Berry and vine growers lose hours hauling bins and mowing between rows, and struggle to find drivers. They need a driverless battery tow tractor with its own rotary mower trailer. It must stand by itself when uncoupled and pull the trailers they already own. Regional machinery dealers buy it, map each farm's rows and service it in the yard with hand tools.

It works on grass with stones and posts, in rain and dust, and is hosed down. Pickers may step in front of it at any time. A dead tractor must be movable by hand. It is a middle-priced product: cost matters, but not above safety or field repair.

The maker is a small farm-machinery firm with fabrication, machining and assembly shops. Its suppliers include foundries, forges, plastics and rubber moulders, coaters, electronics assemblers and drive-component dealers.

| Need | Target or limit |
|---|---|
| Volume | 60 trains a year |
| Towed load | 600 kg on level grass; same load up 5% |
| Existing trailers | 50 mm ball, ISO 1103; up to 100 N nose weight |
| Mowing slope | 10% |
| Speed | mowing 4.5 km/h, hauling 2.5 km/h, at least |
| Width, running straight | tractor 750 mm, train 1,200 mm, at most |
| Height under branches | 850 mm at most |
| Train mass | 280 kg at most |
| Width of cut | 800 mm at least |
| Height of cut | 40 to 100 mm |
| Blade tip speed | 96 m/s at most |
| Running time | 10 h light towing with stops; 2 h mowing |
| Person ahead | stops before contact, on damp grass |

---

**What the rows and loads ask**

I take rolling resistance on grass as 6% of weight. The 600 kg trailer then needs 600 × 9.81 × 0.06 = 353 N on the level. With a 120 kg tractor the wheels must give 424 N, and 777 N up 5%. I take a snatch at the limit of tyre grip: (1,177 + 100) N × about 0.64 = 820 N. That is the hitch's design load, with 100 N down; the removable weights asked for in the check raise it by 0.64 N for each newton they add.

Turning scrubs the tyres sideways. I allow 400 N at the ground on one drive wheel, with 500 N of weight.

**Four wheels under the tractor, two of them driven**

| Choice | Taken | Alternative, and why it loses |
|---|---|---|
| Steering | two driven wheels at different speeds, two nose castors | steered front wheels add an actuator and linkage, while the two wheel motors can already steer |
| Wheel drive | right-angle gearbox, motor lying forward | at the full 750 mm width an inline drive has about 189 mm a side; motor, brake and encoder take 188 before any gears |
| Mower power | its own battery | one 60 Ah pack feeding 51 A + 25 A lasts 0.8 h, and heavy cable would cross the hitch |
| Blades | two swinging | a rigid bar takes a stone's full blow; swinging blades fold, at the price of imbalance |

The tractor is 670 mm over its tyres. Each gearbox is 110 mm wide, which leaves 78 mm between the two.

**Pulling without lifting the nose**

A 750 W motor at 3,000 rpm gives 2.4 N m. Through 50:1, with losses, that is 97 N m a wheel at 60 rpm: 882 N and 1.38 m/s on 440 mm tyres. A 500 W motor would give 591 N, a quarter short of the 777 N. The controllers hold the peak to 130 N m, against the gearbox's 180.

I estimate the centre of mass 155 mm ahead of the axle. With 100 N on the ball, 380 mm behind the axle and 185 mm high, the nose lifts at (182 − 38) / 0.185 = 780 N, or about 86 N m a wheel. The controllers therefore hold forward torque to 75 N m. Full peak is kept for braking and turning.

Each drive wheel runs on two 6205 bearings, 29 mm between centres, in a separate cartridge. Weight and scrub together put (500 × 0.1105 + 400 × 0.22) / 0.029 = 4.9 kN on the outer one; its static rating is 7.8 kN. Two bulkheads tie the 5 mm cheeks that carry the cartridges.

The worst spot in the hitch tongue is the ball's hole: 820 N × 70 mm over a 45 × 10 mm section gives 77 MPa.

**A blade that may fold at 1,800 rpm**

The tips run at 459 mm radius, so the cut is 918 mm wide and the tip speed 0.459 × 188.5 = 87 m/s. A 2.2 kW motor gives 11.5 N m directly on the spindle; a belt would add pulleys and a guard.

Each blade weighs about 0.95 kg and pulls 0.95 × 0.305 × 188.5² = 10.3 kN. A hardened bush, with its spigot in the 12 mm carrier, takes this at 10,300 / 240 = 43 MPa in shear, about a quarter of what C45 bears; the screw only holds the bush up. If one blade folds square, the imbalance is 0.95 × 0.247 × 188.5² = 8.3 kN. The overhang makes that 13.7 kN on the lower 6306 bearing, against 16 kN static. Folded almost right back, it would be 0.95 × 0.348 × 188.5² = 11.7 kN, or 19.4 kN there: how far a stone can fold it must be worked out, and a stop added if that passes the rating. The steel spindle housing keeps its grip on the outer rings when warm.

**A deck that floats under a fixed frame**

Four posts hang in plastic bushes on detent pins. Seven holes set the cut from 30 to 120 mm in 15 mm steps, and the deck can ride up over a bump, by 9 mm even from the highest hole. The bushes have 2 mm of play on short lands, so one end can be lifted and pinned at a time.

At full rise the motor's plug is 7 mm below the housing floor. That sets the floor at 412 mm; the 230 mm battery, its fuses and the cables above it bring the hood's top to 744 mm.

The mower stands on four wheels, so a rigid drawbar would lift some of them on uneven ground. A cross pivot lets it move 10° down and 20° up. Each front castor sweeps 195 mm; the deck's edge is 229 mm from its swivel.

**Pieces for 60 trains a year**

Sixty sets don't repay moulds or dies, so shapes are cut, folded, bent or turned.

| Family | Material | Process and what it asks |
|---|---|---|
| Tub, cheeks, brackets, deck | mild steel S235, mostly 3 to 8 mm | laser, press brake, welding; flat outlines, common bend radii |
| Mower frame | S235 tube, 2 mm wall | sawn, mitred or coped, welded |
| Drawbar, bows | S235 tube | bent; one radius per piece |
| Covers, panels, floor | aluminium 5052-H32, 2 and 3 mm | laser, press brake |
| Axles, spindle, hubs, spindle housing | steel C45 | turned; bearing and seal journals ground |
| Cartridge housings | aluminium 6061-T6 | turned, drilled |
| Spacers, wheel bushes, castor caps | steel 11SMnPb30 | turned from bar, zinc plated |
| Swivel and post bushes | acetal | turned, pressed or snapped in |
| Blades; their bushes | 450 HB wear steel; hardened C45 | laser, bent and ground; turned |

Bought: batteries, motors, gearboxes, controllers, bearings, seals, wheels, rollers, coupling, ball, sensors and switches.

**Seeing people, and failing stopped**

A safety radar has a stop field 1.5 m long and 1.4 m wide. A lidar covers the sides, and a pressure edge with 60 mm of travel follows the front bow. They and the stop buttons act on one safety relay. It opens two contactors in series on each machine and closes the wheel brakes. Hand levers free the brakes so that a dead tractor can be pushed; switches beside them keep the drives off.

**Cables and heat**

The trailer lead carries only signals and contactor feeds. It loops beside the ball, is tied along the drawbar and has slack at the pivot. The blade motor's 23 mm cable hangs in a loop for the deck's travel.

There are no fans. About 80 W over some 1.2 m² of tractor skin, at 5.5 W/m²K, warms the box by 12 K. The mower's box breathes through screened vents.

**Building and servicing it**

Weldments are coated first. Wheel cartridges and spindle are built on the bench. The deck is lifted into its bushes and pinned, then the mower gets its wheels. The tractor takes battery, electronics and drives, then panels, cover and drive wheels. For service, two side screws release the mower's hood, which slides back off six studs; ten screws release the tractor's cover. Service takes spanners and hex keys; the pressed drive and spindle bearings are swapped with their housings.

**Check against the brief**

| Target | Verdict |
|---|---|
| 600 kg, level | met on dry grass: 424 N needed, 682 N continuous at the torque limit, and (1,177 × 380 + 353 × 185) / 535 × 0.64 = 613 N of grip without nose weight, as the pull shifts load to the drive wheels; damp grass must give a grip of 0.44, to be measured, or the removable weights serve here too |
| 600 kg up 5% | missed: 777 N needed, 682 N at the torque limit, which by torque is about 510 kg; the motors have 882 N, but it needs removable weights just ahead of the axle, which let the 75 N m limit rise. Without nose weight the tyres hold less than 1,177 × 0.64 = 753 N, as the castors keep a share, so the weights are to be sized by pulling on grass, for grip and nose lift |
| Ball and nose weight | size and weight met: 50 mm ISO 1103, 100 N; the ball is only 185 mm high, where cars carry it at 350 to 420, so the fit of each existing trailer is to be tested, and those that tip too far need a dropped coupling |
| Mowing up 10% | to be tested: the drives give 682 N at the torque limit against 280 × 9.81 × 0.16 = 439 N at the mass limit, but grip on damp grass is unproved |
| Speed | hauling met: 2.9 km/h; mowing met up to 5% slope, at 5.0, and missed beyond it, at 2.9 by choice, until the mower has brakes (see standing uncoupled) and the stop from 4.5 is tested there |
| Width, straight | met: 670 and 1,074 mm |
| Height | met: 744 mm, with the mower's second pack beside the first; on top of it, the hood would reach 974 |
| Mass | missed once the second mower pack is in: the pieces add up to 252 kg, the pack adds 26 and a housing 290 mm longer about 3, which makes 281 before the cables and the mower's brakes, so weight has to come off elsewhere; the removable weights come off for mowing |
| Cut | met: 918 mm wide, 30 to 120 mm high |
| Tip speed | met: 87 m/s |
| 10 h light towing | to be tested: the pack allows 307 W on average |
| 2 h mowing | missed at rated load: 60 Ah / 51 A = 1.2 h; it needs at least 2 × 51 = 102 Ah, so a second 60 Ah pack, which adds 26 kg and leaves 18 Ah for ageing, and a larger housing |
| Person ahead | to be tested: estimated stop 1.1 m with the mower, 0.9 m with 600 kg; for a picker who steps out closer than that, speed and lidar field must be worked out before release; the radar is never muted to pass a shoot, as the edge stops the train only after it touches, so shoots that hang into the rows are cut back |
| Rain and hosing | to be tested, with dust; the mower's open vents are the weak spot, and need baffles if either reaches the controllers |
| Standing uncoupled | met on level ground: four wheels under each machine; the mower has no brakes of its own and needs chocks on a slope; its rear wheels must get spring-applied brakes that the tractor's safety relay releases, with a hand release for moving it that keeps the drives off while it is open |
| Dead tractor moved by hand | to be tested: the brakes release, but the wheels still turn the 50:1 gears and the motors; if that is too heavy, the hubs must get a hand-released clutch |
| Driverless in mapped rows | not shown: sensors and computer are fitted; mapping and steering under leaves are to be tested |
| Middle price | not costed; suppliers' prices are still to be asked |

Four changes are still to be designed, aren't in the model that follows and hold up its release: the removable weights with their mount, the mower's second pack with its larger housing, the mower's brakes, and the weight that has to come off elsewhere to make room for pack and brakes.

Limits still to be put to the buyer:
- When castors swing round as it is pushed back, the train is briefly 1,338 mm wide and the tractor 840 mm.
- The blade runs only on curves of 7.6 m radius or more, so tight headlands and the first 2.5 m after them stay unmown.
- The hood hides the ground behind, so the safety relay bars reversing, with the mower and with any other trailer. To free or couple a train, the tractor is pushed back by hand, which rests on the test above.
- In the lowest hole the skirt is 11 mm off the ground, which suits only even turf.

design.py (build123d, millimetres) builds the pieces and their assembly, and ends with product, the parts list, where each made piece names the folder of its shop programs. Its other words: bodies: what moves as one, the first standing still; joins: how the copies of a body hold; joints: a tree, each at 0 in the pose drawn; stops: copies that meet at the end of a range; couples: gears, screws, belts and cables; rolls: how it runs on the floor; cables: drawn only; order: each copy with the way it comes from, and how far; show: about six seconds of the product at work; along: threaded on before the wire is fixed; yearly: how many are made in a year; spec: the ratings, loads, sizes and flows of such a product; drives: what moves each axis; unit: two parts of one bought reducer or screw. Part 1 of 4:

FILE: design.py
"""Driverless battery tow tractor with its rotary mower trailer. x right, y forward, origin on the ground under the blade."""

from math import cos, radians, sin, sqrt, tan

from build123d import *


SIDES = (-1, 1)
UP, DOWN, RIGHT, LEFT, FORE, AFT = (0, 0, 1), (0, 0, -1), (1, 0, 0), (-1, 0, 0), (0, 1, 0), (0, -1, 0)
ON_BASE = (Align.CENTER, Align.CENTER, Align.MIN)

# Stock
SKIN, SHEET, PLATE, SLAB = 2, 3, 5, 8
FOOT_T = 6
BEND_R = {SKIN: 2, SHEET: 4, PLATE: 6, FOOT_T: 7}
TUBE, TUBE_NARROW, TUBE_WALL, TUBE_R = 50, 30, 2, 4
CLEAR = {3: 3.4, 4: 4.5, 5: 5.5, 6: 6.6, 8: 9, 10: 11, 12: 13}
CLINCH = {5: (6.4, 8.7, 2), 6: (8.7, 11, 4)}  # shank, body, height
PITCH = {3: 0.5, 4: 0.7, 5: 0.8, 6: 1, 8: 1.25, 10: 1.5, 12: 1.75}
PANEL_PLAY, LOCK_T = 0.3, 2
SUNK_HEAD, SUNK = {d: 2.24 * d for d in (8, 10, 12)}, 0.1  # ISO 10642, and how far it lies under the face
FLAT = 1.5  # on the thread of each panel fitting and in its hole, so that it can't turn
B6004, B6205, B6306 = (20, 42, 12, 27), (25, 52, 15, 33.6), (30, 72, 19, 44.6)  # bore, outside, width, inner ring
SEAT_FIT, JOURNAL_FIT, SLIP_FIT = 0.012, 0.01, 0.02  # an outer ring's seat is M7, an inner ring's k5 or, where it is clamped, g6
TIGHT_FIT = 0.024  # N7, where the load runs round the outer ring
SEAT_6004, SEAT_6205, SEAT_6306, SLEEVE_BORE = B6004[1] - SEAT_FIT, B6205[1] - SEAT_FIT, B6306[1] - TIGHT_FIT, 12.2

# Small wheels, forks and castors
WHEEL_D, WHEEL_W, WHEEL_RIM_D, WHEEL_HUB = 240, 85, 104, 70
FORK_W, FORK_L, FORK_TOP, TRAIL, FORK_EYE = 106, 70, 262, 75, 22
FORK_INSIDE, FORK_BACK_H = FORK_W - 2 * PLATE, 50
LEG_H, EAR_R, EAR_RISE = FORK_TOP - WHEEL_D / 2, 16, 4
HEAD_D, HEAD_BORE, HEAD_H, CAP_H = 50, 42, 78, 14
FLOAT = 0.2  # end play, so that no bolt loads a pair of bearings through their balls
SWIVEL_FLOAT = 1  # end play under a castor's cap, so that its screw never clamps the swivel, however thick the fork's top plate is rolled
STEM_D, STEM_HEAD, STEM_TAP = 30, (40, 5), (8, 16)  # a solid stem, welded under the fork's top by its head
SWIVEL_L, SWIVEL_FLANGE, SWIVEL_PLAY, PLASTIC_FIT = 25, 2, 0.3, 0.08  # two greased bushes in each head tube
HEAD_Z = FORK_TOP - PLATE + SLAB + SWIVEL_FLANGE
STEM_L = SLAB + HEAD_H + 2 * SWIVEL_FLANGE + SWIVEL_FLOAT

# Mower frame
FRAME_Z, RAIL_X, REAR_FORK_Y, CASTOR_Y = 235, 474, -390, 520
FRAME_TOP = FRAME_Z + TUBE / 2
KINK_Y, KINK, RISE = 298, 35, 60
RAIL_START = REAR_FORK_Y + FORK_L / 2
RAIL_L, RISER_L = KINK_Y - RAIL_START, RISE / sin(radians(KINK))
ARM_Y = KINK_Y + RISE / tan(radians(KINK))
ARM_L = CASTOR_Y - ARM_Y
COPE = 19  # a coped tube ends this far short of the head tube's axis
CROSS_Y, CROSS_L = 265, 2 * RAIL_X - TUBE_NARROW
HANGER_L = 2 * CROSS_Y - TUBE
POST_X, POST_Y = (CROSS_L - TUBE) / 2, 192
LUG_X, LUG_REACH, LUG_R = 50, 35, 22
PIVOT_Y, PIVOT_L, PIVOT_D, PIVOT_BORE = CROSS_Y + TUBE / 2 + LUG_REACH, 2 * LUG_X - SLAB, 30, 20
PIVOT_RISE, DRAWBAR_LUG_R = 30, 18  # the drawbar, swung fully down, clears the deck at its highest
PIVOT_Z = FRAME_Z + PIVOT_RISE
RIVET_NUT_D, RIVET_NUT_L = 11, 16

# Drawbar and hitch: ISO 1103 ball
BALL_Y, BALL_Z, BALL_D, BALL_H = 1140, 185, 50, 65
DRAWBAR_WALL, DRAWBAR_R, DRAWBAR_BEND, DRAWBAR_DROP = 3, 150, 15, 85
DRAWBAR_TAIL, DRAWBAR_LEVEL, DRAWBAR_END = 25, 200, 695  # from the pivot
DRAWBAR_SLOPE = (DRAWBAR_DROP - 2 * DRAWBAR_R * (1 - cos(radians(DRAWBAR_BEND)))) / sin(radians(DRAWBAR_BEND))
DRAWBAR_NOSE = DRAWBAR_END - DRAWBAR_LEVEL - 2 * DRAWBAR_R * sin(radians(DRAWBAR_BEND)) - DRAWBAR_SLOPE * cos(radians(DRAWBAR_BEND))
COUPLING_BOLTS, NOSE_Z = (935, 990), PIVOT_Z - DRAWBAR_DROP
LEAD_D, LEAD_LIFT, TIES = 8, TUBE / 2 + 5.5, ((480, PIVOT_Z), (878, NOSE_Z))  # the trailer lead on the drawbar

# Deck
DECK_D, DECK_TOP, SKIRT_H, SKIRT_GAP = 950, 171, 97, 0.06  # the seam's gap is in degrees
DECK_UNDER = DECK_TOP - SHEET
MOTOR_PLATE, RIB_L, RIB_H = (260, 315), 790, 20
DECK_BOLTS = [(-220, -80), (255, -305)]  # they close two fixing holes; the rear one stands clear of the cross member, so that the deck can rise
POST_D, POST_WALL, POST_H = 25, 3, 183  # tacked to the deck while they stand in the frame's bushes
DRAIN_D, DRAIN_Z = 4, 10
BUSH_D, BUSH_FLANGE_D, BUSH_FLANGE_H = 32, 48, 7
BUSH_SHANK, BUSH_LAND, BUSH_PLAY, POST_WINDOW = 9, 3, 2, 38  # the posts run on short lands and tilt 5 degrees, so that a roller can lift one edge of the deck
PIN_D, PIN_HOLE, PIN_PULL = 6, 6.2, 65
PIN_Z = FRAME_TOP + BUSH_FLANGE_H + PIN_D / 2
CUT, CUTS = 90, range(30, 121, 15)  # cutting height as it stands, and at each pin hole; at the highest the deck can still rise 9 before it meets the frame
POST_HOLES = [PIN_Z - (PIN_HOLE - PIN_D) / 2 - DECK_TOP + CUT - cut for cut in CUTS]
DECK_TRAVEL = (CUTS[0] - CUT, FRAME_Z - TUBE / 2 - DECK_TOP)
ROLLER_D, ROLLER_W, ROLLER_Y, ROLLER_BORE, ROLLER_COLLAR = 124, 45, -412, 16, 8
BRACKET_X, BRACKET_Y, BRACKET_H = 318, -434, 92
ROLLER_Z = DECK_TOP - BRACKET_H / 2
NOSE_BRACKET_X, NOSE_BRACKET_Y, NOSE_BRACKET_H, NOSE_ROLLER_Y = 52, 563, 60, 540  # two rollers lead the skirt, one each side of the drawbar
NOSE_NOTCH_W, NOSE_NOTCH_H, NOSE_NOTCH_R = 60, 12, 5  # the drawbar dips into the bracket's front when the deck is high

# Bearing cartridge of both drive wheels, measured outward from its flange
CART_FLANGE_D, CART_FLANGE, CART_D, CART_L, CART_PCD, CART_PILOT = 120, 10, 70, 56, 95, 3
SPACER_L, SEAL = 14, (32, 47, 7)
BEARING_Z = (CART_PILOT, CART_PILOT + B6205[2] + SPACER_L)
SHOULDER_Z = BEARING_Z[1] + B6205[2]
HUB_Z, HUB_FACE, HUB_END, HUB_D, HUB_PILOT, HUB_PCD = 58, 70, 92, 130, 58, 100  # takes a 4 x 100 rim
AXLE_D, AXLE_SLIP, AXLE_START, AXLE_TAP, END_WASHER_T = 25, 24.96, -85, (10, 24), 6
CLIP_GROOVE, CLIP_W = 23.9, 1.3  # DIN 471
KEY_W, KEY_H, KEY_DEPTH, KEYWAY_DEPTH = 8, 7, 4, 3.3  # DIN 6885
HUB_KEY, DRIVE_KEY = (75, 28, AXLE_D), (-50, 56, AXLE_D)  # middle, length, shaft

# Blades. They hang under their carrier on sunk bushes and screws, so that nothing that turns lies lower than their edges
BLADE_PIVOT, BLADE_L, BLADE_W, BLADE_EDGE, BLADE_BEVEL = 130, 328, 60, 150, 25
WING_L, WING_BACK, WING_ROOT, WING_W, WING_ANGLE, WING_R = 120, 8, 3, 24, 30, 20  # the upturned trailing edge lifts the grass and keeps the clippings circling
BLADE_HOLE, BLADE_SINK, BLADE_PLAY, BLADE_GAP = 30, 36, 0.4, PLATE + 0.5  # loose, so that grit can't seize a blade
CARRIER_T, CARRIER_HOLE, CARRIER_BOLT, BLADE_BOLT, BLADE_WASHER = 12, 22, 10, 12, (30, 13, 6)  # a bush's spigot in the carrier takes the blade's pull of 10 kN, and its screw only holds it up
CARRIER_SINK = SUNK_HEAD[CARRIER_BOLT] + 2 * SUNK
CARRIER_Z = CUT + BLADE_GAP + CARRIER_T

# Blade spindle, measured down from the motor's face. A blade folded square by a stone puts 13.7 kN on the lower bearing, which bears 16.
# The housing is of steel, so that it grips the outer rings as tightly warm as cold
TOWER_D, TOWER_H, TOWER_NOSE_D, TOWER_PCD = 130, 56, 88, 110
MOTOR_Z = DECK_TOP + PLATE + TOWER_H
SPINDLE_SPACER_L, SPINDLE_SEAL, SPINDLE_RELIEF, SPINDLE_SLIP = 58, (45, 62, 7), 0.2, 29.96
SPINDLE_COLLAR = (37, 4.5)  # the spindle hangs by it on the upper bearing, and the end bolt draws hub, inner rings and spacer up against it
SPINDLE_BEARING_Z = (CART_PILOT, CART_PILOT + B6306[2] + SPINDLE_SPACER_L)
SPINDLE_SHOULDER = SPINDLE_BEARING_Z[1] + B6306[2]
SPINDLE_SEAL_END, GUARD_D, GUARD_GAP = SPINDLE_SHOULDER + 1 + SPINDLE_SEAL[2], 70, 1  # the housing's lip overlaps a step on the hub and keeps grass off the seal
BLADE_HUB_FACE, BLADE_HUB_FLANGE = MOTOR_Z - CARRIER_Z, 12
TOWER_L = BLADE_HUB_FACE - BLADE_HUB_FLANGE - GUARD_GAP
BLADE_HUB_L, BLADE_HUB_WELL = 27, (46, 15)  # the end bolt lies sunk in the hub's well
BLADE_HUB_SEAT = SPINDLE_SHOULDER + BLADE_HUB_L
BLADE_HUB_END = BLADE_HUB_SEAT + BLADE_HUB_WELL[1]
BLADE_KEY = (SPINDLE_SHOULDER + BLADE_HUB_L / 2, 22, B6306[0])
BLADE_MOTOR_D, BLADE_MOTOR_H = 180, 130
MOTOR_RING, MOTOR_GROOVE = (82, 3), (4, 2.25)  # the O-ring that closes the motor's open end, inside the screws: bore and cord; its groove's width and depth
ROTOR_GAP = 1  # all round the rotor, which has no bearings of its own and stands where the spindle holds it

# Mower housing
HOOD_X, HOOD_Y, HOOD_TOP, HOOD_CHAMFER, HOOD_LIP, HOOD_CORNER = 288, 378, 744, 69, 30, 58
BOX_Y, LEG_TOP, LEG_LEAN, LEG_LIP = 322, 412, 12, 60
FLOOR_TOP = LEG_TOP + SHEET
LEG_INNER = (185, 96)  # the tunnel's half width at the bottom and the top
LEG_FOOT_Y = BOX_Y - (LEG_TOP - FRAME_TOP) * tan(radians(LEG_LEAN))
FOOT_X, FOOT_W, FOOT_UP, FOOT_BOLT_Y, FOOT_SCREW = 235, 40, 36, 257, 17
FOOT_Y = LEG_FOOT_Y - SHEET / cos(radians(LEG_LEAN))
HOOD_SCREWS = [(s * 268, y) for s in SIDES for y in (-215, 0, 215)]
HOOD_LIP_Y, HOOD_SLIDE, STUD_NECK, KEYHOLE_D = 275, 14, 8, 14  # with its two side screws out, the hood slides back off its studs and lifts
FLOOR_SCREWS = [(s * 244, y) for s in SIDES for y in (-160, 160)]
PANEL_LIP, PANEL_SCREW_X, PANEL_SCREW_Y = 28, 150, BOX_Y - 17
HOOD_SIDE_SCREW = (338, 621)
VENT_D, VENT_PITCH, VENTS, VENT_Z = 32, 63, 7, 706
T_HANDLE, T_SCREWS, KEY_SWITCH = (-62, 612), 32, (58, 615)
MOWER_STOP_Y, MOWER_CHARGE, LEAD_GLAND, MOTOR_GLAND = -255, (150, 600), (-70, 470), (200, 95)  # the stop button stands on the left shoulder, at the rear
MOTOR_CABLE_D = 23  # 3 x 16 mm2 and six signal cores

# Tractor chassis
AXLE_Y, DRIVE_D, DRIVE_W, DRIVE_X, DRIVE_RIM_D, LUGS = 1520, 440, 120, 275, 254, 15
AXLE_Z = DRIVE_D / 2
TUB_X, TUB_Z, TUB_H, TUB_REAR, TUB_FRONT = 163, 320, 55, 1306, 2276
TUB_FLOOR = TUB_Z + SHEET
CHEEK_X, CHEEK_LOW, CHEEK_FRONT = 154, 130, 1945
BULKHEADS, BULKHEAD_LOW, BULKHEAD_CORNER = (1438, 1642), 150, 25  # they tie the cheeks together behind and ahead of the axle
BELLY = (1405, 1435, 1865, CHEEK_FRONT)  # its four bends
BELLY_SCREWS = [(s * 125, y) for s in SIDES for y in (BELLY[0] - 18, BELLY[3] + 18)]
NOSE_CASTOR_X, NOSE_CASTOR_Y = 225, 2130
END_PLATE_LOW, END_SCREW_X, END_SCREW_Z = 245, 70, 305
HITCH_X, HITCH_LOW, HITCH_TOP, TONGUE_T = 68, 90, 288, 10
TONGUE_TOP = BALL_Z - BALL_H
BOW_D, BOW_WALL, BOW_R, BOW_X, BOW_LEG, BOW_Z, BOW_Y = 30, 2, 60, 262, 120, 265, (1240, 2345)
BOW_ARM_X, BOW_ARM_H = 100, 40
EDGE_W, EDGE_TRAVEL, EDGE_END = 24, 60, 22  # the safety edge follows the whole front bow, and gives so far before the tube is reached

# Drive units
GEARBOX, GEARBOX_W, GEARBOX_NECK = 140, 110, 105
GEARBOX_MID = -PLATE - GEARBOX_W / 2
MOTOR_SIDE, MOTOR_L, MOTOR_PILOT, MOTOR_PCD, BRAKE_L, ENCODER_L = 80, 130, 70, 90, 36, 22
MOTOR_X, MOTOR_Y, RATIO = CHEEK_X + GEARBOX_MID, AXLE_Y + GEARBOX_NECK, 50
LEVER_AT, LEVER_D, LEVER_L = 26, 8, 52  # the brake's hand release, reached through the cheek's window
LEVER_Y = MOTOR_Y + MOTOR_L + LEVER_AT
BRAKE_SWITCH, BRAKE_SWITCH_OUT, BRAKE_SWITCH_GAP = (16, 20, 30), 43, 2  # on the motor's side, facing the end of the closed lever

# Tractor cover and panels
COVER_X, COVER_LOW, COVER_TOP, COVER_CHAMFER, COVER_REAR, COVER_FRONT, COVER_CORNER = TUB_X + SKIN, 290, 630, 58, 1280, 2290, 70
TUB_SCREWS, TUB_SCREW_Z = (1322, 1790, 2260), 352
PANEL_SCREWS, PANEL_SCREW_Z = (TUB_REAR + 16, TUB_FRONT - 16), 540
SILL_TOP = 352
SEAL_GAP, FOAM, SEAL_LOW = 4.3, 6, 356  # square foam tape, squeezed by 28%
FOAM_OFF = SEAL_GAP - FOAM / 2  # its middle stands so far off the face that it seals on
ANTENNA_Y, LIDAR_Y, RADIO_Y, LAMP_Y = 1550, 1715, 1915, 2020
SOCKETS = [(108, 428 + 28 * k) for k in range(6)]
START_BUTTON, ISOLATOR = (0, 522), (-112, 448)
FACE_SCREWS = [(s * 145, PANEL_SCREW_Z) for s in SIDES]  # they close two fixing points in the rear panel
ISOLATOR_SCREWS, LIDAR_SCREWS = 29, 30  # each side of the middle, from inside
CAP_Z, CAP_D, CAP_DEPTH, COLLAR_D, COLLAR_BORE, COLLAR_H, COLLAR_PCD = 376, 142, 26, 122, 88, 22, 102
CAP_SKIRT_D, CAP_RIM = 130, 8  # fingers hook behind the rim
COLLAR_SCREWS = [(COLLAR_PCD / 2 * cos(radians(a)), COLLAR_PCD / 2 * sin(radians(a))) for a in (-30, 90, 210)]
RING_Z, RING_CORD, RING_GROOVE_D = 13, 4, 116.4  # sponge cord, squeezed by 30%: the cap comes off with about 40 N
CHARGE_Z, HITCH_SENSOR, SENSOR_SCREWS = CAP_Z + 10, (112, END_SCREW_Z), 22  # the sensor looks over the bow at the drawbar
TRACTOR_STOP_Y, RADAR, CAMERA, SOUNDER, EDGE_GLAND = 1940, (0, 415), (0, 500), (-76, 570), (70, 400)  # the stop button stands on the left shoulder

# Electrics
BATTERY, BATTERY_FEET = (230, 460, 230), (133, 190)
BATTERY_AT = {"tractor": (0, 1640), "mower": (0, -80)}
BATTERY_SCREWS = {"tractor": [(a * BATTERY_FEET[0], BATTERY_AT["tractor"][1] + b * BATTERY_FEET[1]) for a in SIDES for b in SIDES],
                  "mower": [(a * BATTERY_FEET[1], BATTERY_AT["mower"][1] + b * BATTERY_FEET[0]) for a in SIDES for b in SIDES]}
GLAND_Y, TUB_DRAIN_D = 1902, 5  # the tub drains between its glands, where the belly guard keeps spray off
FLOOR_GLANDS = [(x, GLAND_Y) for x in (-114, -74, -34, 74, 114, 34)]  # motor, encoder and brake switch, left and right
TRAY_X, TRAY_FOOT_X, TRAY_TOP, TRAY_REAR, TRAY_FRONT, MOUNT_H = 122, 155, 470, 1975, 2245, 20
MOUNTS = [(s * 141, y) for s in SIDES for y in (2000, 2225)]
TRAY_WINDOW, WINDOW = (0, 2130), (190, 30)
UNIT = {"Wheel controller": (95, 130, 42, 35), "Blade controller": (130, 150, 60, 50), "Contactor": (50, 70, 66, 25), "Converter": (70, 70, 32, 25),
        "Computer": (105, 110, 45, 40), "Receiver": (70, 50, 25, 15), "Modem": (70, 50, 25, 15), "Safety relay": (80, 80, 50, 30),
        "Tilt switch": (50, 50, 25, 15)}  # width, length, height, half the screws' pitch
ON_TUB = [("Wheel controller", -62, 2035), ("Wheel controller", 62, 2035), ("Contactor", -85, 2205), ("Contactor", -15, 2205), ("Converter", 65, 2205), ("Tilt switch", 70, 1342)]
ON_TRAY = [("Computer", -58, 2040), ("Receiver", 65, 2010), ("Modem", 65, 2075), ("Safety relay", -76, 2198)]
ON_FLOOR = [("Blade controller", 100, 205), ("Contactor", -85, 130), ("Contactor", -15, 130), ("Converter", -175, 125), ("Tilt switch", -25, 235)]
BOARD, BOARD_R, BOARD_T, BOARD_HOLES, STANDOFF_D, STANDOFF_H = (120, 80), 3, 2, [(a * 55, b * 35) for a in SIDES for b in SIDES], 4.2, 10
BOARD_AT = {"tractor": (40, 2198), "mower": (-150, 235)}
BOARD_PLUGS = {"computer": (-40, -32), "left": (-24, -32), "right": (-7, -32), "battery": (9, -32), "implement": (24, -32), "sensor": (39, -32), "upstream": (-52, 0), "trailer": (52, 0),
               "stop": (-37, 32), "contactors": (-15, 32), "start": (4, 32), "left lamp": (15, 32), "right lamp": (25, 32), "supply": (39, 32), "charger": (-32, -23), "tilt": (16, -23), "brakes": (34, -23)}


# ---------------------------------------------------------------- features

def at(x, y, z, way=UP, across=None):
    """A place whose z axis points along way."""
    across = across or (FORE if abs(way[0]) > 0.5 else RIGHT)
    return Plane((x, y, z), x_dir=across, z_dir=way).location


def square(pcd):
    """Four holes on a pitch circle."""
    return [(a * pcd / sqrt(8), b * pcd / sqrt(8)) for a in SIDES for b in SIDES]


def mirrored(points):
    """The whole outline from its right half."""
    return [*points, *[(-x, y) for x, y in points[::-1]]]


def chamfered(profile):
    """A turned profile of (r, z) or (r, z, chamfer), with its chamfers cut."""
    out = []
    for before, here, after in zip([profile[-1], *profile], profile, [*profile[1:], profile[0]]):
        corner = Vector(here[:2])
        out += [tuple(corner + (Vector(n[:2]) - corner).normalized() * here[2])[:2] for n in (before, after)] if len(here) > 2 else [here]
    return out


def half(profile):
    """The face that is revolved about z."""
    return Face(Wire.make_polygon([(r, 0, z) for r, z in chamfered(profile)]))


def folded(points, t, r=None):
    """The section of a folded sheet: one face runs through points, and the metal lies to their left."""
    r = r or BEND_R[t]
    corners = [Vector(p) for p in points]
    ways = [(b - a).normalized() for a, b in zip(corners, corners[1:])]
    lefts = [Vector(-w.Y, w.X) for w in ways]
    edges = [Edge.make_line(corners[k], corners[k] + lefts[k] * t) for k in (0, -1)]
    for depth in (0, t):
        here = corners[0] + lefts[0] * depth
        for k, corner in enumerate(corners[1:-1]):
            setback = (r + t if ways[k].cross(ways[k + 1]).Z > 0 else r) * tan(radians(ways[k].get_angle(ways[k + 1]) / 2))
            start, end = corner - ways[k] * setback + lefts[k] * depth, corner + ways[k + 1] * setback + lefts[k + 1] * depth
            edges += [Edge.make_line(here, start), Edge.make_tangent_arc(start, ways[k], end)]
            here = end
        edges.append(Edge.make_line(here, corners[-1] + lefts[-1] * depth))
    return Face(Wire.combine(edges)[0])


def flange(start, end, out, up, t, outline):
    """Adds a square edge flange. start, end: the sheet's edge on the outside of the bend; outline: (along, height over that face), or just a height."""
    start, along, out, up, r = Vector(start), Vector(end) - Vector(start), Vector(out), Vector(up), BEND_R[t]
    centre = start + up * (r + t)
    arcs = [Edge.make_tangent_arc(centre - up * k, out, centre + out * k) for k in (r, r + t)]
    section = Wire.combine([*arcs, *[Edge.make_line(centre + w * r, centre + w * (r + t)) for w in (out, -up)]])[0]
    outline = outline if isinstance(outline, list) else [(along.length, outline), (0, outline)]
    leaf = Wire.make_polygon([start + out * (r + t) + along.normalized() * a + up * h for a, h in [(0, r + t), (along.length, r + t), *outline]])
    add([Solid.extrude(Face(section), along), Solid.extrude(Face(leaf), -out * t)])


def holes(d, points, way=UP, length=20):
    """Cuts a hole along way, to both sides of each point."""
    with Locations(*[Plane(p, z_dir=way) for p in points]):
        Cylinder(d / 2, length, mode=Mode.SUBTRACT)


def keyed_holes(d, places, frame=Pos()):
    """Cuts the D-shaped holes of the panel fittings that stand at places; frame: where the piece stands."""
    for place in places:
        with BuildSketch(Plane(frame.inverse() * place)) as hole:
            Circle((d + PANEL_PLAY) / 2)
            with Locations((0, (d + PANEL_PLAY) / 2 - FLAT)):
                Rectangle(d, d, align=(Align.CENTER, Align.MIN), mode=Mode.SUBTRACT)
        extrude(hole.sketch, 2 * SKIN, both=True, mode=Mode.SUBTRACT)


def circles(d, points):
    """Cuts holes in a sketch."""
    with Locations(*points):
        Circle(d / 2, mode=Mode.SUBTRACT)


def box_section(w, h, wall=TUBE_WALL, r=TUBE_R):
    with BuildSketch() as section:
        RectangleRounded(w, h, r)
        RectangleRounded(w - 2 * wall, h - 2 * wall, r - wall, mode=Mode.SUBTRACT)
    return section.sketch.face()


def tube(length, width, start=0, end=0):
    """Adds a frame tube along x from 0, TUBE deep in y, with its ends mitred."""
    extrude(Plane.YZ.offset(-TUBE) * box_section(TUBE, width), length + 2 * TUBE, dir=RIGHT)
    split(bisect_by=Plane((0, 0, 0), z_dir=(1, -tan(radians(start)), 0)), keep=Keep.TOP)
    split(bisect_by=Plane((length, 0, 0), z_dir=(1, -tan(radians(end)), 0)), keep=Keep.BOTTOM)


def turned(profile):
    with BuildPart() as piece:
        revolve(half(profile), Axis.Z)
    return piece.part


def sleeve(outside, bore, length, edge=0.5):
    return [(bore / 2, 0, edge), (outside / 2, 0, edge), (outside / 2, length, edge), (bore / 2, length, edge)]


# ---------------------------------------------------------------- forks and castors

def make_fork_leg():
    front, back = TRAIL + FORK_L / 2, TRAIL - FORK_L / 2
    with BuildPart() as leg:
        with BuildSketch():
            with BuildLine():
                top = Polyline((back, LEG_H), (front, LEG_H), (front, LEG_H - PLATE - FORK_BACK_H))
                eye = CenterArc((0, 0), FORK_EYE, 157, 160)
                Line(top @ 0, eye @ 0)
                Line(top @ 1, eye @ 1)
            make_face()
            with Locations((front, LEG_H + EAR_RISE - EAR_R)):
                Circle(EAR_R)
            circles(CLEAR[12], [(0, 0)])
            SlotCenterPoint((47, 62), (58, 84), 14, mode=Mode.SUBTRACT)
        extrude(amount=PLATE)
    return leg.part


def make_fork_top():
    with BuildPart() as top:
        Box(FORK_INSIDE, FORK_L, PLATE, align=ON_BASE)
    return top.part


def make_castor_top():
    with BuildPart() as top:
        Box(FORK_INSIDE, FORK_L, SLAB, align=ON_BASE)
        holes(STEM_D + 0.3, [(0, 0, 0)])
    return top.part


def make_fork_back():
    with BuildPart() as back:
        Box(FORK_INSIDE, FORK_BACK_H, PLATE, align=ON_BASE)
    return back.part


WHEEL_BUSH = [(SLEEVE_BORE / 2, 0, 0.5), ((B6004[0] - SLIP_FIT) / 2, 0, 0.5), ((B6004[0] - SLIP_FIT) / 2, WHEEL_HUB / 2 + FLOAT), (13, WHEEL_HUB / 2 + FLOAT), (13, FORK_INSIDE / 2, 0.5), (SLEEVE_BORE / 2, FORK_INSIDE / 2, 0.5)]
HEAD_TUBE = sleeve(HEAD_D, HEAD_BORE, HEAD_H)
SWIVEL_BORE, SWIVEL_FIT = STEM_D + SWIVEL_PLAY, HEAD_BORE + PLASTIC_FIT
SWIVEL_BUSH = [(SWIVEL_BORE / 2, -SWIVEL_L, 1), (SWIVEL_FIT / 2, -SWIVEL_L, 1), (SWIVEL_FIT / 2, 0), (HEAD_D / 2, 0), (HEAD_D / 2, SWIVEL_FLANGE, 0.5), (SWIVEL_BORE / 2, SWIVEL_FLANGE, 0.5)]
CASTOR_STEM = [(0, -STEM_HEAD[1]), (STEM_HEAD[0] / 2, -STEM_HEAD[1], 0.5), (STEM_HEAD[0] / 2, 0), (STEM_D / 2, 0), (STEM_D / 2, STEM_L, 1), (0, STEM_L)]
CASTOR_CAP = [(CLEAR[8] / 2, 0), (HEAD_D / 2 + 1, 0, 0.5), (HEAD_D / 2 + 1, 6, 1), (22, 6), (22, CAP_H, 3), (9, CAP_H), (CLEAR[8] / 2, CAP_H - 4.5)]


def make_wheel_bush():
    return turned(WHEEL_BUSH)


def make_head_tube():
    return turned(HEAD_TUBE)


def make_swivel_bush():
    return turned(SWIVEL_BUSH)


def make_castor_stem():
    with BuildPart() as stem:
        revolve(half(CASTOR_STEM), Axis.Z)
        holes(STEM_TAP[0], [(0, 0, STEM_L)], length=2 * STEM_TAP[1])
    return stem.part


def make_castor_cap():
    return turned(CASTOR_CAP)


# ---------------------------------------------------------------- mower frame and drawbar

def make_rail():
    with BuildPart() as rail:
        tube(RAIL_L, TUBE_NARROW, end=-KINK / 2)
    return rail.part


def make_riser():
    with BuildPart() as riser:
        tube(RISER_L, TUBE_NARROW, KINK / 2, KINK / 2)
    return riser.part


def make_castor_arm():
    with BuildPart() as arm:
        tube(ARM_L - COPE, TUBE_NARROW, start=-KINK / 2)
        holes(HEAD_D, [(ARM_L, 0, 0)], FORE, 2 * TUBE)
    return arm.part


def make_cross_member():
    with BuildPart() as member:
        tube(CROSS_L, TUBE)
        holes(RIVET_NUT_D, [(CROSS_L / 2 + s * FOOT_X, FOOT_BOLT_Y - CROSS_Y, TUBE / 2) for s in SIDES])
    return member.part


def make_hanger():
    with BuildPart() as hanger:
        tube(HANGER_L, TUBE)
        for d, z in ((BUSH_D, TUBE / 2), (POST_WINDOW, -TUBE / 2)):
            holes(d, [(HANGER_L / 2 + s * POST_Y, 0, z) for s in SIDES])
    return hanger.part


def make_lug():
    with BuildPart() as lug:
        with BuildSketch():
            Circle(LUG_R)
            Rectangle(LUG_REACH, 2 * LUG_R, align=(Align.MAX, Align.CENTER))
            circles(CLEAR[12], [(0, 0)])
        extrude(amount=SLAB)
    return lug.part


def make_drawbar_lug():
    """Origin on the pivot"""
    with BuildPart() as lug:
        with BuildSketch():
            SlotCenterPoint((-LUG_REACH, -PIVOT_RISE), (0, 0), 2 * DRAWBAR_LUG_R)
            split(bisect_by=Plane.YZ.offset(-LUG_REACH))
            circles(CLEAR[12], [(0, 0)])
        extrude(amount=SLAB)
    return lug.part


BUSH_BORE, BUSH_FIT, BARB, BARB_Z = POST_D + BUSH_PLAY, BUSH_D + PLASTIC_FIT, 0.35, -TUBE_WALL - 0.4  # the barb snaps under the hanger's top wall
POST_BUSH = [(BUSH_BORE / 2 + 0.8, -BUSH_SHANK), (BUSH_FIT / 2, -BUSH_SHANK, 0.5), (BUSH_FIT / 2, BARB_Z - 4), (BUSH_D / 2 + BARB, BARB_Z - 1), (BUSH_D / 2 + BARB, BARB_Z), (BUSH_FIT / 2, BARB_Z), (BUSH_FIT / 2, 0),
             (BUSH_FLANGE_D / 2, 0), (BUSH_FLANGE_D / 2, BUSH_FLANGE_H, 1), (BUSH_BORE / 2 + 0.8, BUSH_FLANGE_H), (BUSH_BORE / 2, 0), (BUSH_BORE / 2, -BUSH_LAND)]
PIVOT_TUBE = sleeve(PIVOT_D - 0.2, PIVOT_BORE, PIVOT_L - 1)
PIVOT_SLEEVE = sleeve(PIVOT_BORE - 0.3, SLEEVE_BORE, PIVOT_L)
CRUSH_L = TUBE - 2 * DRAWBAR_WALL - 0.3
CRUSH_SLEEVE = sleeve(19, SLEEVE_BORE, CRUSH_L)  # keeps the coupling's bolts from flattening the drawbar


def make_post_bush():
    return turned(POST_BUSH)


def make_pivot_tube():
    return turned(PIVOT_TUBE)


def make_pivot_sleeve():
    return turned(PIVOT_SLEEVE)


def make_crush_sleeve():
    return turned(CRUSH_SLEEVE)


def make_drawbar():
    with BuildPart() as bar:
        with BuildLine(Plane.YZ) as path:
            level = Line((-DRAWBAR_TAIL, 0), (DRAWBAR_LEVEL, 0))
            dip = JernArc(level @ 1, level % 1, DRAWBAR_R, -DRAWBAR_BEND)
            slope = Line(dip @ 1, dip @ 1 + (dip % 1) * DRAWBAR_SLOPE)
            flat = JernArc(slope @ 1, slope % 1, DRAWBAR_R, DRAWBAR_BEND)
            Line(flat @ 1, (DRAWBAR_END, -DRAWBAR_DROP))
        sweep(Plane.XZ.offset(DRAWBAR_TAIL) * box_section(TUBE, TUBE, DRAWBAR_WALL, 2 * DRAWBAR_WALL), path.line)
        holes(PIVOT_D, [(0, 0, 0)], RIGHT, 2 * TUBE)
        holes(CLEAR[12], [(0, y - PIVOT_Y, -DRAWBAR_DROP) for y in COUPLING_BOLTS], RIGHT, 2 * TUBE)
    return bar.part


# ---------------------------------------------------------------- deck and blades

POSTS = [(a * POST_X, b * POST_Y) for a in SIDES for b in SIDES]


def spindle_seat():
    circles(TOWER_NOSE_D + 0.5, [(0, 0)])
    circles(CLEAR[8], square(TOWER_PCD))


def make_deck_top():
    with BuildPart() as top:
        with BuildSketch() as outline:
            Circle(DECK_D / 2)
            with Locations(*POSTS):
                Circle(POST_D - 3)
            fillet([v for v in outline.vertices() if any(0 < (Vector(v) - Vector(p)).length < POST_D and abs(Vector(v).length - DECK_D / 2) < 0.01 for p in POSTS)], 10)
            spindle_seat()
            circles(CLEAR[12], DECK_BOLTS)
        extrude(amount=SHEET)
    return top.part


def make_skirt():
    with BuildPart() as skirt:
        revolve(half([(DECK_D / 2 - SHEET, 0), (DECK_D / 2, 0), (DECK_D / 2, SKIRT_H), (DECK_D / 2 - SHEET, SKIRT_H)]), Axis.Z, 360 - SKIRT_GAP)
    return skirt.part


def make_motor_plate():
    with BuildPart() as plate:
        with BuildSketch():
            RectangleRounded(*MOTOR_PLATE, 20)
            spindle_seat()
        extrude(amount=PLATE)
    return plate.part


def make_deck_rib():
    with BuildPart() as rib:
        with BuildSketch():
            Polygon(*mirrored([(RIB_L / 2, 0), (RIB_L / 2, PLATE), (RIB_L / 2 - 150, RIB_H)]), align=None)
        extrude(amount=PLATE)
    return rib.part


def make_post():
    with BuildPart() as post:
        with BuildSketch():
            Circle(POST_D / 2)
            Circle(POST_D / 2 - POST_WALL, mode=Mode.SUBTRACT)
        extrude(amount=POST_H)
        holes(PIN_HOLE, [(0, 0, z) for z in POST_HOLES], RIGHT, 2 * POST_D)
        holes(DRAIN_D, [(0, 0, DRAIN_Z)], RIGHT, 2 * POST_D)
    return post.part


def make_roller_bracket():
    meets = lambda inner: sqrt((DECK_D / 2) ** 2 - inner ** 2)
    with BuildPart() as bracket:
        with BuildSketch():
            add(folded([(meets(BRACKET_Y + SHEET) - BRACKET_X, 0), (0, 0), (0, -meets(BRACKET_X - SHEET) - BRACKET_Y)], SHEET))
        extrude(amount=BRACKET_H / 2, both=True)
        holes(CLEAR[12], [(0, ROLLER_Y - BRACKET_Y, 0)], RIGHT)
    return bracket.part


def make_nose_bracket():
    """Origin on the deck's axis"""
    root = sqrt((DECK_D / 2) ** 2 - (NOSE_BRACKET_X - SHEET) ** 2)
    with BuildPart() as bracket:
        with BuildSketch():
            add(folded(mirrored([(NOSE_BRACKET_X, root), (NOSE_BRACKET_X, NOSE_BRACKET_Y)]), SHEET))
        extrude(amount=NOSE_BRACKET_H / 2, both=True)
        with BuildSketch(Plane.XZ.offset(-NOSE_BRACKET_Y)), Locations((0, NOSE_BRACKET_H / 2)):
            RectangleRounded(NOSE_NOTCH_W, 2 * NOSE_NOTCH_H, NOSE_NOTCH_R)
        extrude(amount=SHEET, mode=Mode.SUBTRACT)
        holes(CLEAR[12], [(s * NOSE_BRACKET_X, NOSE_ROLLER_Y, 0) for s in SIDES], RIGHT)
    return bracket.part


ROLLER_END = ROLLER_COLLAR + ROLLER_W + 1
ROLLER_SLEEVE = [(SLEEVE_BORE / 2, 0, 0.3), (12, 0, 0.5), (12, ROLLER_COLLAR), (ROLLER_BORE / 2 - 0.15, ROLLER_COLLAR), (ROLLER_BORE / 2 - 0.15, ROLLER_END, 0.3), (SLEEVE_BORE / 2, ROLLER_END, 0.3)]
SWING_CONE, SWING_JOURNAL, SWING_SINK = BLADE_SINK / 2 - BLADE_PLAY, BLADE_HOLE / 2 - BLADE_PLAY, SUNK_HEAD[BLADE_BOLT] / 2 + SUNK
SWING_SPIGOT, SWING_SPIGOT_L, SWING_LAND = CARRIER_HOLE / 2 - 0.1, CARRIER_T - 1, 0.5  # the spigot ends inside the thinnest carrier, so that the washer clamps the plate
SWING_L = BLADE_GAP + SWING_SPIGOT_L
BLADE_BUSH = [(SWING_SINK, 0), (SWING_CONE - SWING_LAND, 0), (SWING_CONE - SWING_LAND, SWING_LAND), (SWING_JOURNAL, SWING_CONE - SWING_JOURNAL), (SWING_JOURNAL, BLADE_GAP),
              (SWING_SPIGOT, BLADE_GAP), (SWING_SPIGOT, SWING_L, 0.5), (CLEAR[BLADE_BOLT] / 2, SWING_L, 0.5), (CLEAR[BLADE_BOLT] / 2, SWING_SINK - CLEAR[BLADE_BOLT] / 2)]


def make_roller_sleeve():
    return turned(ROLLER_SLEEVE)


def make_carrier_plate():
    with BuildPart() as plate:
        with BuildSketch():
            with BuildLine():
                for turn in (0, 180):
                    hub = CenterArc((0, 0), HUB_D / 2 + 5, turn + 72, 36)
                    tips = [CenterArc((s * BLADE_PIVOT * cos(radians(turn)), 0), BLADE_W / 2, turn + 90 - 90 * s - 72, 144, mode=Mode.PRIVATE) for s in (1, -1)]
                    add(tips[0])
                    Line(tips[0] @ 1, hub @ 0)
                    Line(hub @ 1, tips[1] @ 0)
            make_face()
            circles(HUB_PILOT + 0.3, [(0, 0)])
            circles(CARRIER_HOLE, [(s * BLADE_PIVOT, 0) for s in SIDES])
        extrude(amount=CARRIER_T)
        with Locations(*[at(x, y, 0, DOWN) for x, y in square(HUB_PCD)]):
            CounterSinkHole(CLEAR[CARRIER_BOLT] / 2, CARRIER_SINK / 2, counter_sink_angle=90)
    return plate.part


def blade_blank():
    """The blade as cut and bent."""
    rise, setback = radians(WING_ANGLE), (WING_R + PLATE) * tan(radians(WING_ANGLE / 2))
    knee, flank = BLADE_W / 2 + WING_ROOT + setback, WING_W + setback
    with BuildPart() as blank:
        with BuildSketch():
            Circle(BLADE_W / 2)
            Rectangle(BLADE_L, BLADE_W, align=(Align.MIN, Align.CENTER))
            circles(BLADE_HOLE, [(0, 0)])
        extrude(amount=PLATE)
        with BuildSketch(Plane.YZ.offset(BLADE_L - WING_BACK)):
            add(folded([(0, 0), (knee, 0), (knee + flank * cos(rise), flank * sin(rise))], PLATE, WING_R))
        extrude(amount=-WING_L)
    return blank.part


def make_blade():
    run = PLATE / tan(radians(BLADE_BEVEL))
    with BuildPart() as blade:
        add(blade_blank())
        with Locations(at(0, 0, 0, DOWN)):
            CounterSinkHole(BLADE_HOLE / 2, BLADE_SINK / 2, counter_sink_angle=90)
        with BuildSketch(Plane.YZ.offset(BLADE_L - BLADE_EDGE)):
            Polygon((-BLADE_W / 2, 0), (run - BLADE_W / 2, PLATE), (-BLADE_W / 2, PLATE), align=None)
        extrude(amount=BLADE_EDGE, mode=Mode.SUBTRACT)
    return blade.part


def make_blade_bush():
    return turned(BLADE_BUSH)


# ---------------------------------------------------------------- bearing cartridge

CARTRIDGE_HOUSING = [(SEAT_6205 / 2, 0, 0.5), (CART_FLANGE_D / 2, 0, 0.5), (CART_FLANGE_D / 2, CART_FLANGE, 1), (CART_D / 2, CART_FLANGE, 2), (CART_D / 2, CART_L, 1),
                     (SEAL[1] / 2, CART_L, 0.8), (SEAL[1] / 2, SHOULDER_Z), (SEAT_6205 / 2, SHOULDER_Z)]
AXLE = [(0, AXLE_START), (AXLE_SLIP / 2, AXLE_START, 1), (AXLE_SLIP / 2, 0), ((AXLE_D + JOURNAL_FIT) / 2, 1), ((AXLE_D + JOURNAL_FIT) / 2, SHOULDER_Z), (SEAL[0] / 2, SHOULDER_Z),
        (SEAL[0] / 2, HUB_Z, 1), (AXLE_SLIP / 2, HUB_Z), (AXLE_SLIP / 2, HUB_END - 0.5, 1), (0, HUB_END - 0.5)]
HUB = [(AXLE_D / 2, HUB_Z, 0.8), (CART_D / 2 + 1.5, HUB_Z), (CART_D / 2 + 1.5, HUB_Z - 10, 0.5), (CART_D / 2 + 6, HUB_Z - 10, 0.5), (CART_D / 2 + 6, HUB_Z), (HUB_D / 2, HUB_Z, 1),
       (HUB_D / 2, HUB_FACE, 1), (HUB_PILOT / 2, HUB_FACE), (HUB_PILOT / 2, HUB_END, 1), (AXLE_D / 2, HUB_END, 0.5)]  # its cup keeps grass off the seal
OUTER_SPACER = sleeve(B6205[1] - 0.2, 45, SPACER_L, 0.3)
INNER_SPACER = sleeve(31, 25.2, SPACER_L, 0.3)


def make_cartridge_housing():
    with BuildPart() as housing:
        revolve(half(CARTRIDGE_HOUSING), Axis.Z)
        holes(CLEAR[8], square(CART_PCD), length=3 * CART_FLANGE)
    return housing.part


def groove(d, start, end):
    """Cuts a shaft down to d."""
    revolve(half([(d / 2, start), (d, start), (d, end), (d / 2, end)]), Axis.Z, mode=Mode.SUBTRACT)


def shaft_ends(hub_key, end):
    """Cuts a shaft's two keyseats and the tapped holes in its ends."""
    for middle, length, d in (hub_key, DRIVE_KEY):
        with BuildSketch(Plane.YZ.offset(d / 2 - KEY_DEPTH)) as seat, Locations((0, middle)):
            SlotOverall(length, KEY_W, rotation=90)
        extrude(seat.sketch, KEY_H, mode=Mode.SUBTRACT)
    holes(AXLE_TAP[0], [(0, 0, AXLE_START), (0, 0, end)], length=2 * AXLE_TAP[1])


def make_axle():
    with BuildPart() as axle:
        revolve(half(AXLE), Axis.Z)
        groove(CLIP_GROOVE, CART_PILOT - CLIP_W, CART_PILOT)
        shaft_ends(HUB_KEY, HUB_END - 0.5)
    return axle.part


def keyed_bore(start, end, d=AXLE_D):
    """Cuts a shaft's bore with its keyway."""
    with BuildSketch(Plane.XY.offset(start)) as bore:
        Circle(d / 2)
        Rectangle(d / 2 + KEYWAY_DEPTH, KEY_W, align=(Align.MIN, Align.CENTER))
    extrude(bore.sketch, end - start, mode=Mode.SUBTRACT)


def make_hub():
    with BuildPart() as hub:
        revolve(half(HUB), Axis.Z)
        keyed_bore(HUB_Z, HUB_END)
        holes(12, [(x, y, HUB_FACE) for x, y in square(HUB_PCD)], length=30)
    return hub.part


def make_outer_spacer():
    return turned(OUTER_SPACER)


def make_inner_spacer():
    return turned(INNER_SPACER)


def make_end_washer():
    with BuildPart() as washer:
        with BuildSketch():
            Circle(22)
            circles(CLEAR[10], [(0, 0)])
        extrude(amount=END_WASHER_T)
    return washer.part


# ---------------------------------------------------------------- blade spindle

SPINDLE_D, SPINDLE_END, SPINDLE_COLLAR_Z = B6306[0] + JOURNAL_FIT, BLADE_HUB_SEAT - 0.5, CART_PILOT - SPINDLE_COLLAR[1]
RELIEF_Z = (SPINDLE_BEARING_Z[0] + B6306[2] + 3, SPINDLE_BEARING_Z[1] - 3)
SPINDLE_HOUSING = [(SEAT_6306 / 2, 0, 0.5), (TOWER_D / 2, 0, 0.5), (TOWER_D / 2, TOWER_H, 1), (TOWER_NOSE_D / 2, TOWER_H), (TOWER_NOSE_D / 2, TOWER_L, 2), (GUARD_D / 2 + GUARD_GAP, TOWER_L, 0.5),
                   (GUARD_D / 2 + GUARD_GAP, SPINDLE_SEAL_END), (SPINDLE_SEAL[1] / 2, SPINDLE_SEAL_END, 0.8), (SPINDLE_SEAL[1] / 2, SPINDLE_SHOULDER), (SEAT_6306 / 2, SPINDLE_SHOULDER)]
SPINDLE = [(0, AXLE_START), (AXLE_SLIP / 2, AXLE_START, 1), (AXLE_SLIP / 2, SPINDLE_COLLAR_Z), (SPINDLE_COLLAR[0] / 2, SPINDLE_COLLAR_Z, 0.5), (SPINDLE_COLLAR[0] / 2, CART_PILOT), (SPINDLE_D / 2, CART_PILOT),
           (SPINDLE_D / 2, SPINDLE_SHOULDER - 2), (SPINDLE_SLIP / 2, SPINDLE_SHOULDER - 1), (SPINDLE_SLIP / 2, SPINDLE_END, 1), (0, SPINDLE_END)]
BLADE_HUB = [(B6306[0] / 2, SPINDLE_SHOULDER, 0.8), (SPINDLE_SEAL[0] / 2, SPINDLE_SHOULDER, 1), (SPINDLE_SEAL[0] / 2, SPINDLE_SEAL_END + GUARD_GAP), (GUARD_D / 2, SPINDLE_SEAL_END + GUARD_GAP, 0.5),
             (GUARD_D / 2, TOWER_L + GUARD_GAP), (HUB_D / 2, TOWER_L + GUARD_GAP, 1), (HUB_D / 2, BLADE_HUB_FACE, 1), (HUB_PILOT / 2, BLADE_HUB_FACE), (HUB_PILOT / 2, BLADE_HUB_END, 1),
             (BLADE_HUB_WELL[0] / 2, BLADE_HUB_END, 0.5), (BLADE_HUB_WELL[0] / 2, BLADE_HUB_SEAT), (B6306[0] / 2, BLADE_HUB_SEAT)]  # the seal runs on its neck
SPINDLE_OUTER_SPACER = sleeve(B6306[1] - 0.2, 65, SPINDLE_SPACER_L, 0.3)
SPINDLE_INNER_SPACER = sleeve(SPINDLE_COLLAR[0], B6306[0] + 0.2, SPINDLE_SPACER_L, 0.3)

def make_spindle_housing():
    with BuildPart() as housing:
        revolve(half(SPINDLE_HOUSING), Axis.Z)
        with BuildSketch():
            Circle(MOTOR_RING[0] / 2 + MOTOR_GROOVE[0])
            Circle(MOTOR_RING[0] / 2, mode=Mode.SUBTRACT)
        extrude(amount=MOTOR_GROOVE[1], mode=Mode.SUBTRACT)
        holes(CLEAR[8], square(TOWER_PCD), length=3 * TOWER_H)
    return housing.part


def make_spindle():
    with BuildPart() as spindle:
        revolve(half(SPINDLE), Axis.Z)
        groove(B6306[0] - SPINDLE_RELIEF, *RELIEF_Z)
        shaft_ends(BLADE_KEY, SPINDLE_END)
    return spindle.part


def make_blade_hub():
    with BuildPart() as hub:
        revolve(half(BLADE_HUB), Axis.Z)
        keyed_bore(SPINDLE_SHOULDER, BLADE_HUB_SEAT, B6306[0])
        holes(CARRIER_BOLT, [(x, y, BLADE_HUB_FACE) for x, y in square(HUB_PCD)], length=30)
    return hub.part


def make_spindle_outer_spacer():
    return turned(SPINDLE_OUTER_SPACER)


def make_spindle_inner_spacer():
    return turned(SPINDLE_INNER_SPACER)


# ---------------------------------------------------------------- mower housing

def unit_holes(units):
    return [(x, y + s * UNIT[name][3]) for name, x, y in units for s in SIDES]


def board_holes(where):
    return [(BOARD_AT[where][0] + x, BOARD_AT[where][1] + y) for x, y in BOARD_HOLES]


def leg_screw(s):
    """Where a foot's screw meets the outside of the leg's end flange: along the leg, height over the frame."""
    return s * (FOOT_Y + FOOT_SCREW * sin(radians(LEG_LEAN)) + SHEET * cos(radians(LEG_LEAN))), FOOT_SCREW * cos(radians(LEG_LEAN)) - SHEET * sin(radians(LEG_LEAN))


def make_housing_leg():
    """Its outer face lies in x = 0, and it folds toward -x."""
    height, bend, lean = LEG_TOP - FRAME_TOP, BEND_R[SHEET] + SHEET, radians(LEG_LEAN)
    low = LEG_FOOT_Y - bend / cos(lean)
    high = low + (height - bend) * tan(lean)
    slant = (height - bend) / cos(lean)
    with BuildPart() as leg:
        with BuildSketch(Plane.YZ):
            Polygon(*mirrored([(low, 0), (high, height - bend)]), align=None)
        extrude(amount=-SHEET)
        flange((0, 22 - BOX_Y, height - bend), (0, BOX_Y - 22, height - bend), UP, LEFT, SHEET, [(2 * (BOX_Y - 22) - LEG_LIP, LEG_LIP), (LEG_LIP, LEG_LIP)])
        for s in SIDES:
            foot, top = bend * tan(lean), height / cos(lean) + 0.5
            flange((0, s * low + s * foot * sin(lean), foot * cos(lean)), (0, s * high, height - bend), (0, s * cos(lean), -sin(lean)), LEFT, SHEET,
                   [(slant - foot, bend + 3), (top - foot, bend + 3), (top - foot, HOOD_X - LEG_INNER[1]), (0, HOOD_X - LEG_INNER[0])])
            holes(CLEAR[6], [(FOOT_X - HOOD_X, *leg_screw(s))], (0, s * cos(lean), -sin(lean)))
        holes(CLEAR[5], [(x - HOOD_X, y, height) for x, y in HOOD_SCREWS + FLOOR_SCREWS if x > 0])
    return leg.part


def make_foot():
    """Its heel lies on the origin"""
    lean = radians(LEG_LEAN)
    with BuildPart() as foot:
        with BuildSketch(Plane.YZ):
            add(folded([(CROSS_Y - TUBE / 2 + 2 - FOOT_Y, 0), (0, 0), (FOOT_UP * sin(lean), FOOT_UP * cos(lean))], FOOT_T))
        extrude(amount=FOOT_W / 2, both=True)
        holes(CLEAR[8], [(0, FOOT_BOLT_Y - FOOT_Y, 0)])
        holes(6, [(0, FOOT_SCREW * sin(lean), FOOT_SCREW * cos(lean))], (0, cos(lean), -sin(lean)), 3 * PLATE)
    return foot.part


PANEL_FEET = [(a * PANEL_SCREW_X, b * PANEL_SCREW_Y) for b in SIDES for a in SIDES]


def make_housing_floor():
    with BuildPart() as floor:
        with BuildSketch():
            RectangleRounded(2 * HOOD_X, 2 * BOX_Y, 3)
            circles(CLEAR[5], HOOD_SCREWS + PANEL_FEET + unit_holes(ON_FLOOR))
            circles(CLINCH[5][0], FLOOR_SCREWS)
            circles(CLINCH[6][0], BATTERY_SCREWS["mower"])
            circles(STANDOFF_D, board_holes("mower"))
            circles(32 + PANEL_PLAY, [MOTOR_GLAND])
        extrude(amount=SHEET)
    return floor.part


def gable(x, low, top, chamfer_size, inset=0):
    """The right half of a cover's section, from its lower edge up."""
    short = inset * tan(radians(22.5))
    return [(x - inset, low), (x - inset, top - chamfer_size - short), (x - chamfer_size - short, top - inset)]


def make_hood():
    with BuildPart() as hood:
        with BuildSketch(Plane.XZ):
            add(folded(mirrored([(HOOD_X - HOOD_LIP, FLOOR_TOP), *gable(HOOD_X, FLOOR_TOP, HOOD_TOP, HOOD_CHAMFER)]), SKIN))
        extrude(amount=HOOD_Y, both=True)
        with BuildSketch(Plane.YZ) as side:
            toe = FLOOR_TOP + BEND_R[SKIN] + SKIN + 1
            Polygon(*mirrored([(BOX_Y - 2, 0), (BOX_Y - 2, toe), (HOOD_Y, toe + HOOD_CORNER), (HOOD_Y, HOOD_TOP + 10)]), align=None)
            fillet(side.vertices().filter_by_position(Axis.Y, toe + 1, HOOD_TOP), 50)
        extrude(amount=2 * HOOD_X, both=True, mode=Mode.INTERSECT)
        # the lips end short of the end panels, and the sides run on down to the floor
        with BuildSketch(Plane.YZ):
            for s in SIDES:
                Polygon(*[(s * y, z) for y, z in ((HOOD_LIP_Y, 0), (HOOD_Y, 0), (HOOD_Y, toe), (HOOD_LIP_Y, toe))][::s], align=None)
        extrude(amount=2 * HOOD_X, both=True, mode=Mode.SUBTRACT)
        with Locations(*[(a * (HOOD_X - SKIN / 2), b * (HOOD_LIP_Y + BOX_Y) / 2, toe) for a in SIDES for b in SIDES]):
            Box(SKIN, BOX_Y - HOOD_LIP_Y - 2 * SKIN, toe - FLOOR_TOP - PANEL_PLAY, align=(Align.CENTER, Align.CENTER, Align.MAX))
        with BuildSketch(Plane.XY.offset(FLOOR_TOP)):
            for x, y in HOOD_SCREWS:
                SlotCenterPoint((x, y + HOOD_SLIDE / 2), (x, y), STUD_NECK + 0.6)
                with Locations((x, y + HOOD_SLIDE)):
                    Circle(KEYHOLE_D / 2)
        extrude(amount=SKIN, mode=Mode.SUBTRACT)
        keyed_holes(22, STOPS[1:])
        holes(CLEAR[5], [(s * HOOD_X, *HOOD_SIDE_SCREW) for s in SIDES], RIGHT)
    return hood.part


def hood_panel(side_lips):
    """Adds an end panel of the hood, outer face in y = 0, its foot folded toward +y and its side lips the way given."""
    bend = BEND_R[SKIN] + SKIN
    x, shoulder = HOOD_X - SKIN - bend, HOOD_TOP - HOOD_CHAMFER - 3
    face, low = (0, FLOOR_TOP + 20) if side_lips == FORE else (SKIN, FLOOR_TOP + 50)
    foot, wall, sole = HOOD_X - 40, HOOD_X - SKIN - 0.5, FLOOR_TOP + PANEL_PLAY
    corner = [(foot, FLOOR_TOP + bend), (foot, FLOOR_TOP + bend + 1), (foot + SKIN, FLOOR_TOP + bend + 1), (foot + SKIN, sole), (wall, sole), (wall, low - SKIN), (x, low - SKIN)]  # the foot's relief drains the box
    with BuildSketch(Plane.XZ) as outline:
        Polygon(*mirrored([*corner, (x, shoulder + 3), gable(HOOD_X, 0, HOOD_TOP, HOOD_CHAMFER, SKIN + 1)[2]]), align=None)
    extrude(outline.sketch, SKIN, dir=FORE)
    flange((-foot, 0, FLOOR_TOP + bend), (foot, 0, FLOOR_TOP + bend), DOWN, FORE, SKIN, PANEL_LIP)
    for s in SIDES:
        flange((s * x, face, low), (s * x, face, shoulder), (s, 0, 0), side_lips, SKIN, PANEL_LIP + 2)
    holes(CLINCH[5][0], [(s * PANEL_SCREW_X, BOX_Y - PANEL_SCREW_Y, FLOOR_TOP) for s in SIDES])


VENT_X = [(k - (VENTS - 1) / 2) * VENT_PITCH for k in range(VENTS)]


def make_vent_panel():
    with BuildPart() as panel:
        hood_panel(FORE)
        holes(VENT_D, [(x, 0, VENT_Z) for x in VENT_X], FORE)
        holes(22 + PANEL_PLAY, [(T_HANDLE[0], 0, T_HANDLE[1])], FORE)
        keyed_holes(22, [KEY], VENT_PANEL)
        holes(CLEAR[5], [(T_HANDLE[0], 0, T_HANDLE[1] + s * T_SCREWS) for s in SIDES], FORE)
    return panel.part


def make_hood_front():
    with BuildPart() as panel:
        hood_panel(AFT)
        holes(CLINCH[5][0], [(s * HOOD_X, BOX_Y - HOOD_SIDE_SCREW[0], HOOD_SIDE_SCREW[1]) for s in SIDES], RIGHT)
        holes(16 + PANEL_PLAY, [(-LEAD_GLAND[0], 0, LEAD_GLAND[1])], FORE)
        keyed_holes(32, INLETS[1:], HOOD_FRONT)
    return panel.part


def make_vent_screen():
    """Slotted strip behind the vents"""
    with BuildPart() as screen:
        with BuildSketch():
            RectangleRounded((VENTS - 1) * VENT_PITCH + 56, 48, 6)
            with Locations(*[(x, 0) for x in VENT_X]), GridLocations(6.5, 0, 5, 1):
                SlotOverall(VENT_D, 4, rotation=90, mode=Mode.SUBTRACT)
        extrude(amount=SKIN)
    return screen.part


# ---------------------------------------------------------------- tractor chassis

def make_tub():
    with BuildPart() as tub:
        with BuildSketch(Plane.XZ):
            add(folded([(-TUB_X, TUB_H), (-TUB_X, 0), (TUB_X, 0), (TUB_X, TUB_H)], SHEET))
        extrude(amount=TUB_REAR - TUB_FRONT)
        floor = lambda points: [(x, y - TUB_REAR, 0) for x, y in points]
        holes(CLINCH[6][0], floor(BATTERY_SCREWS["tractor"]))
        holes(CLINCH[5][0], floor(BELLY_SCREWS))
        holes(CLEAR[5], floor(unit_holes(ON_TUB)))
        holes(CLEAR[6], floor(MOUNTS))
        holes(16 + PANEL_PLAY, floor(FLOOR_GLANDS))
        holes(TUB_DRAIN_D, floor([(0, GLAND_Y)]))
        holes(CLINCH[5][0], [(s * TUB_X, y - TUB_REAR, TUB_SCREW_Z - TUB_Z) for s in SIDES for y in TUB_SCREWS], RIGHT)
    return tub.part


def make_cheek():
    """Origin on the axle"""
    rear = TUB_REAR + SLAB
    outline = [(rear, TUB_Z), (rear, END_PLATE_LOW + 15), (BELLY[0] - 10, END_PLATE_LOW + 15), (BELLY[1] - 8, CHEEK_LOW), (BELLY[2] + 8, CHEEK_LOW), (CHEEK_FRONT, TUB_Z - 25), (CHEEK_FRONT, TUB_Z)]
    with BuildPart() as cheek:
        with BuildSketch() as plate:
            Polygon(*[(y - AXLE_Y, z - AXLE_Z) for y, z in outline], align=None)
            fillet(plate.vertices().filter_by_position(Axis.X, rear - AXLE_Y + 1, CHEEK_FRONT - AXLE_Y - 1), 15)
            circles(B6205[1] + 0.5, [(0, 0)])
            circles(CLEAR[8], square(CART_PCD))
            with Locations((235, 0)):
                SlotOverall(210, 90, mode=Mode.SUBTRACT)  # air for the motor
        extrude(amount=PLATE)
    return cheek.part
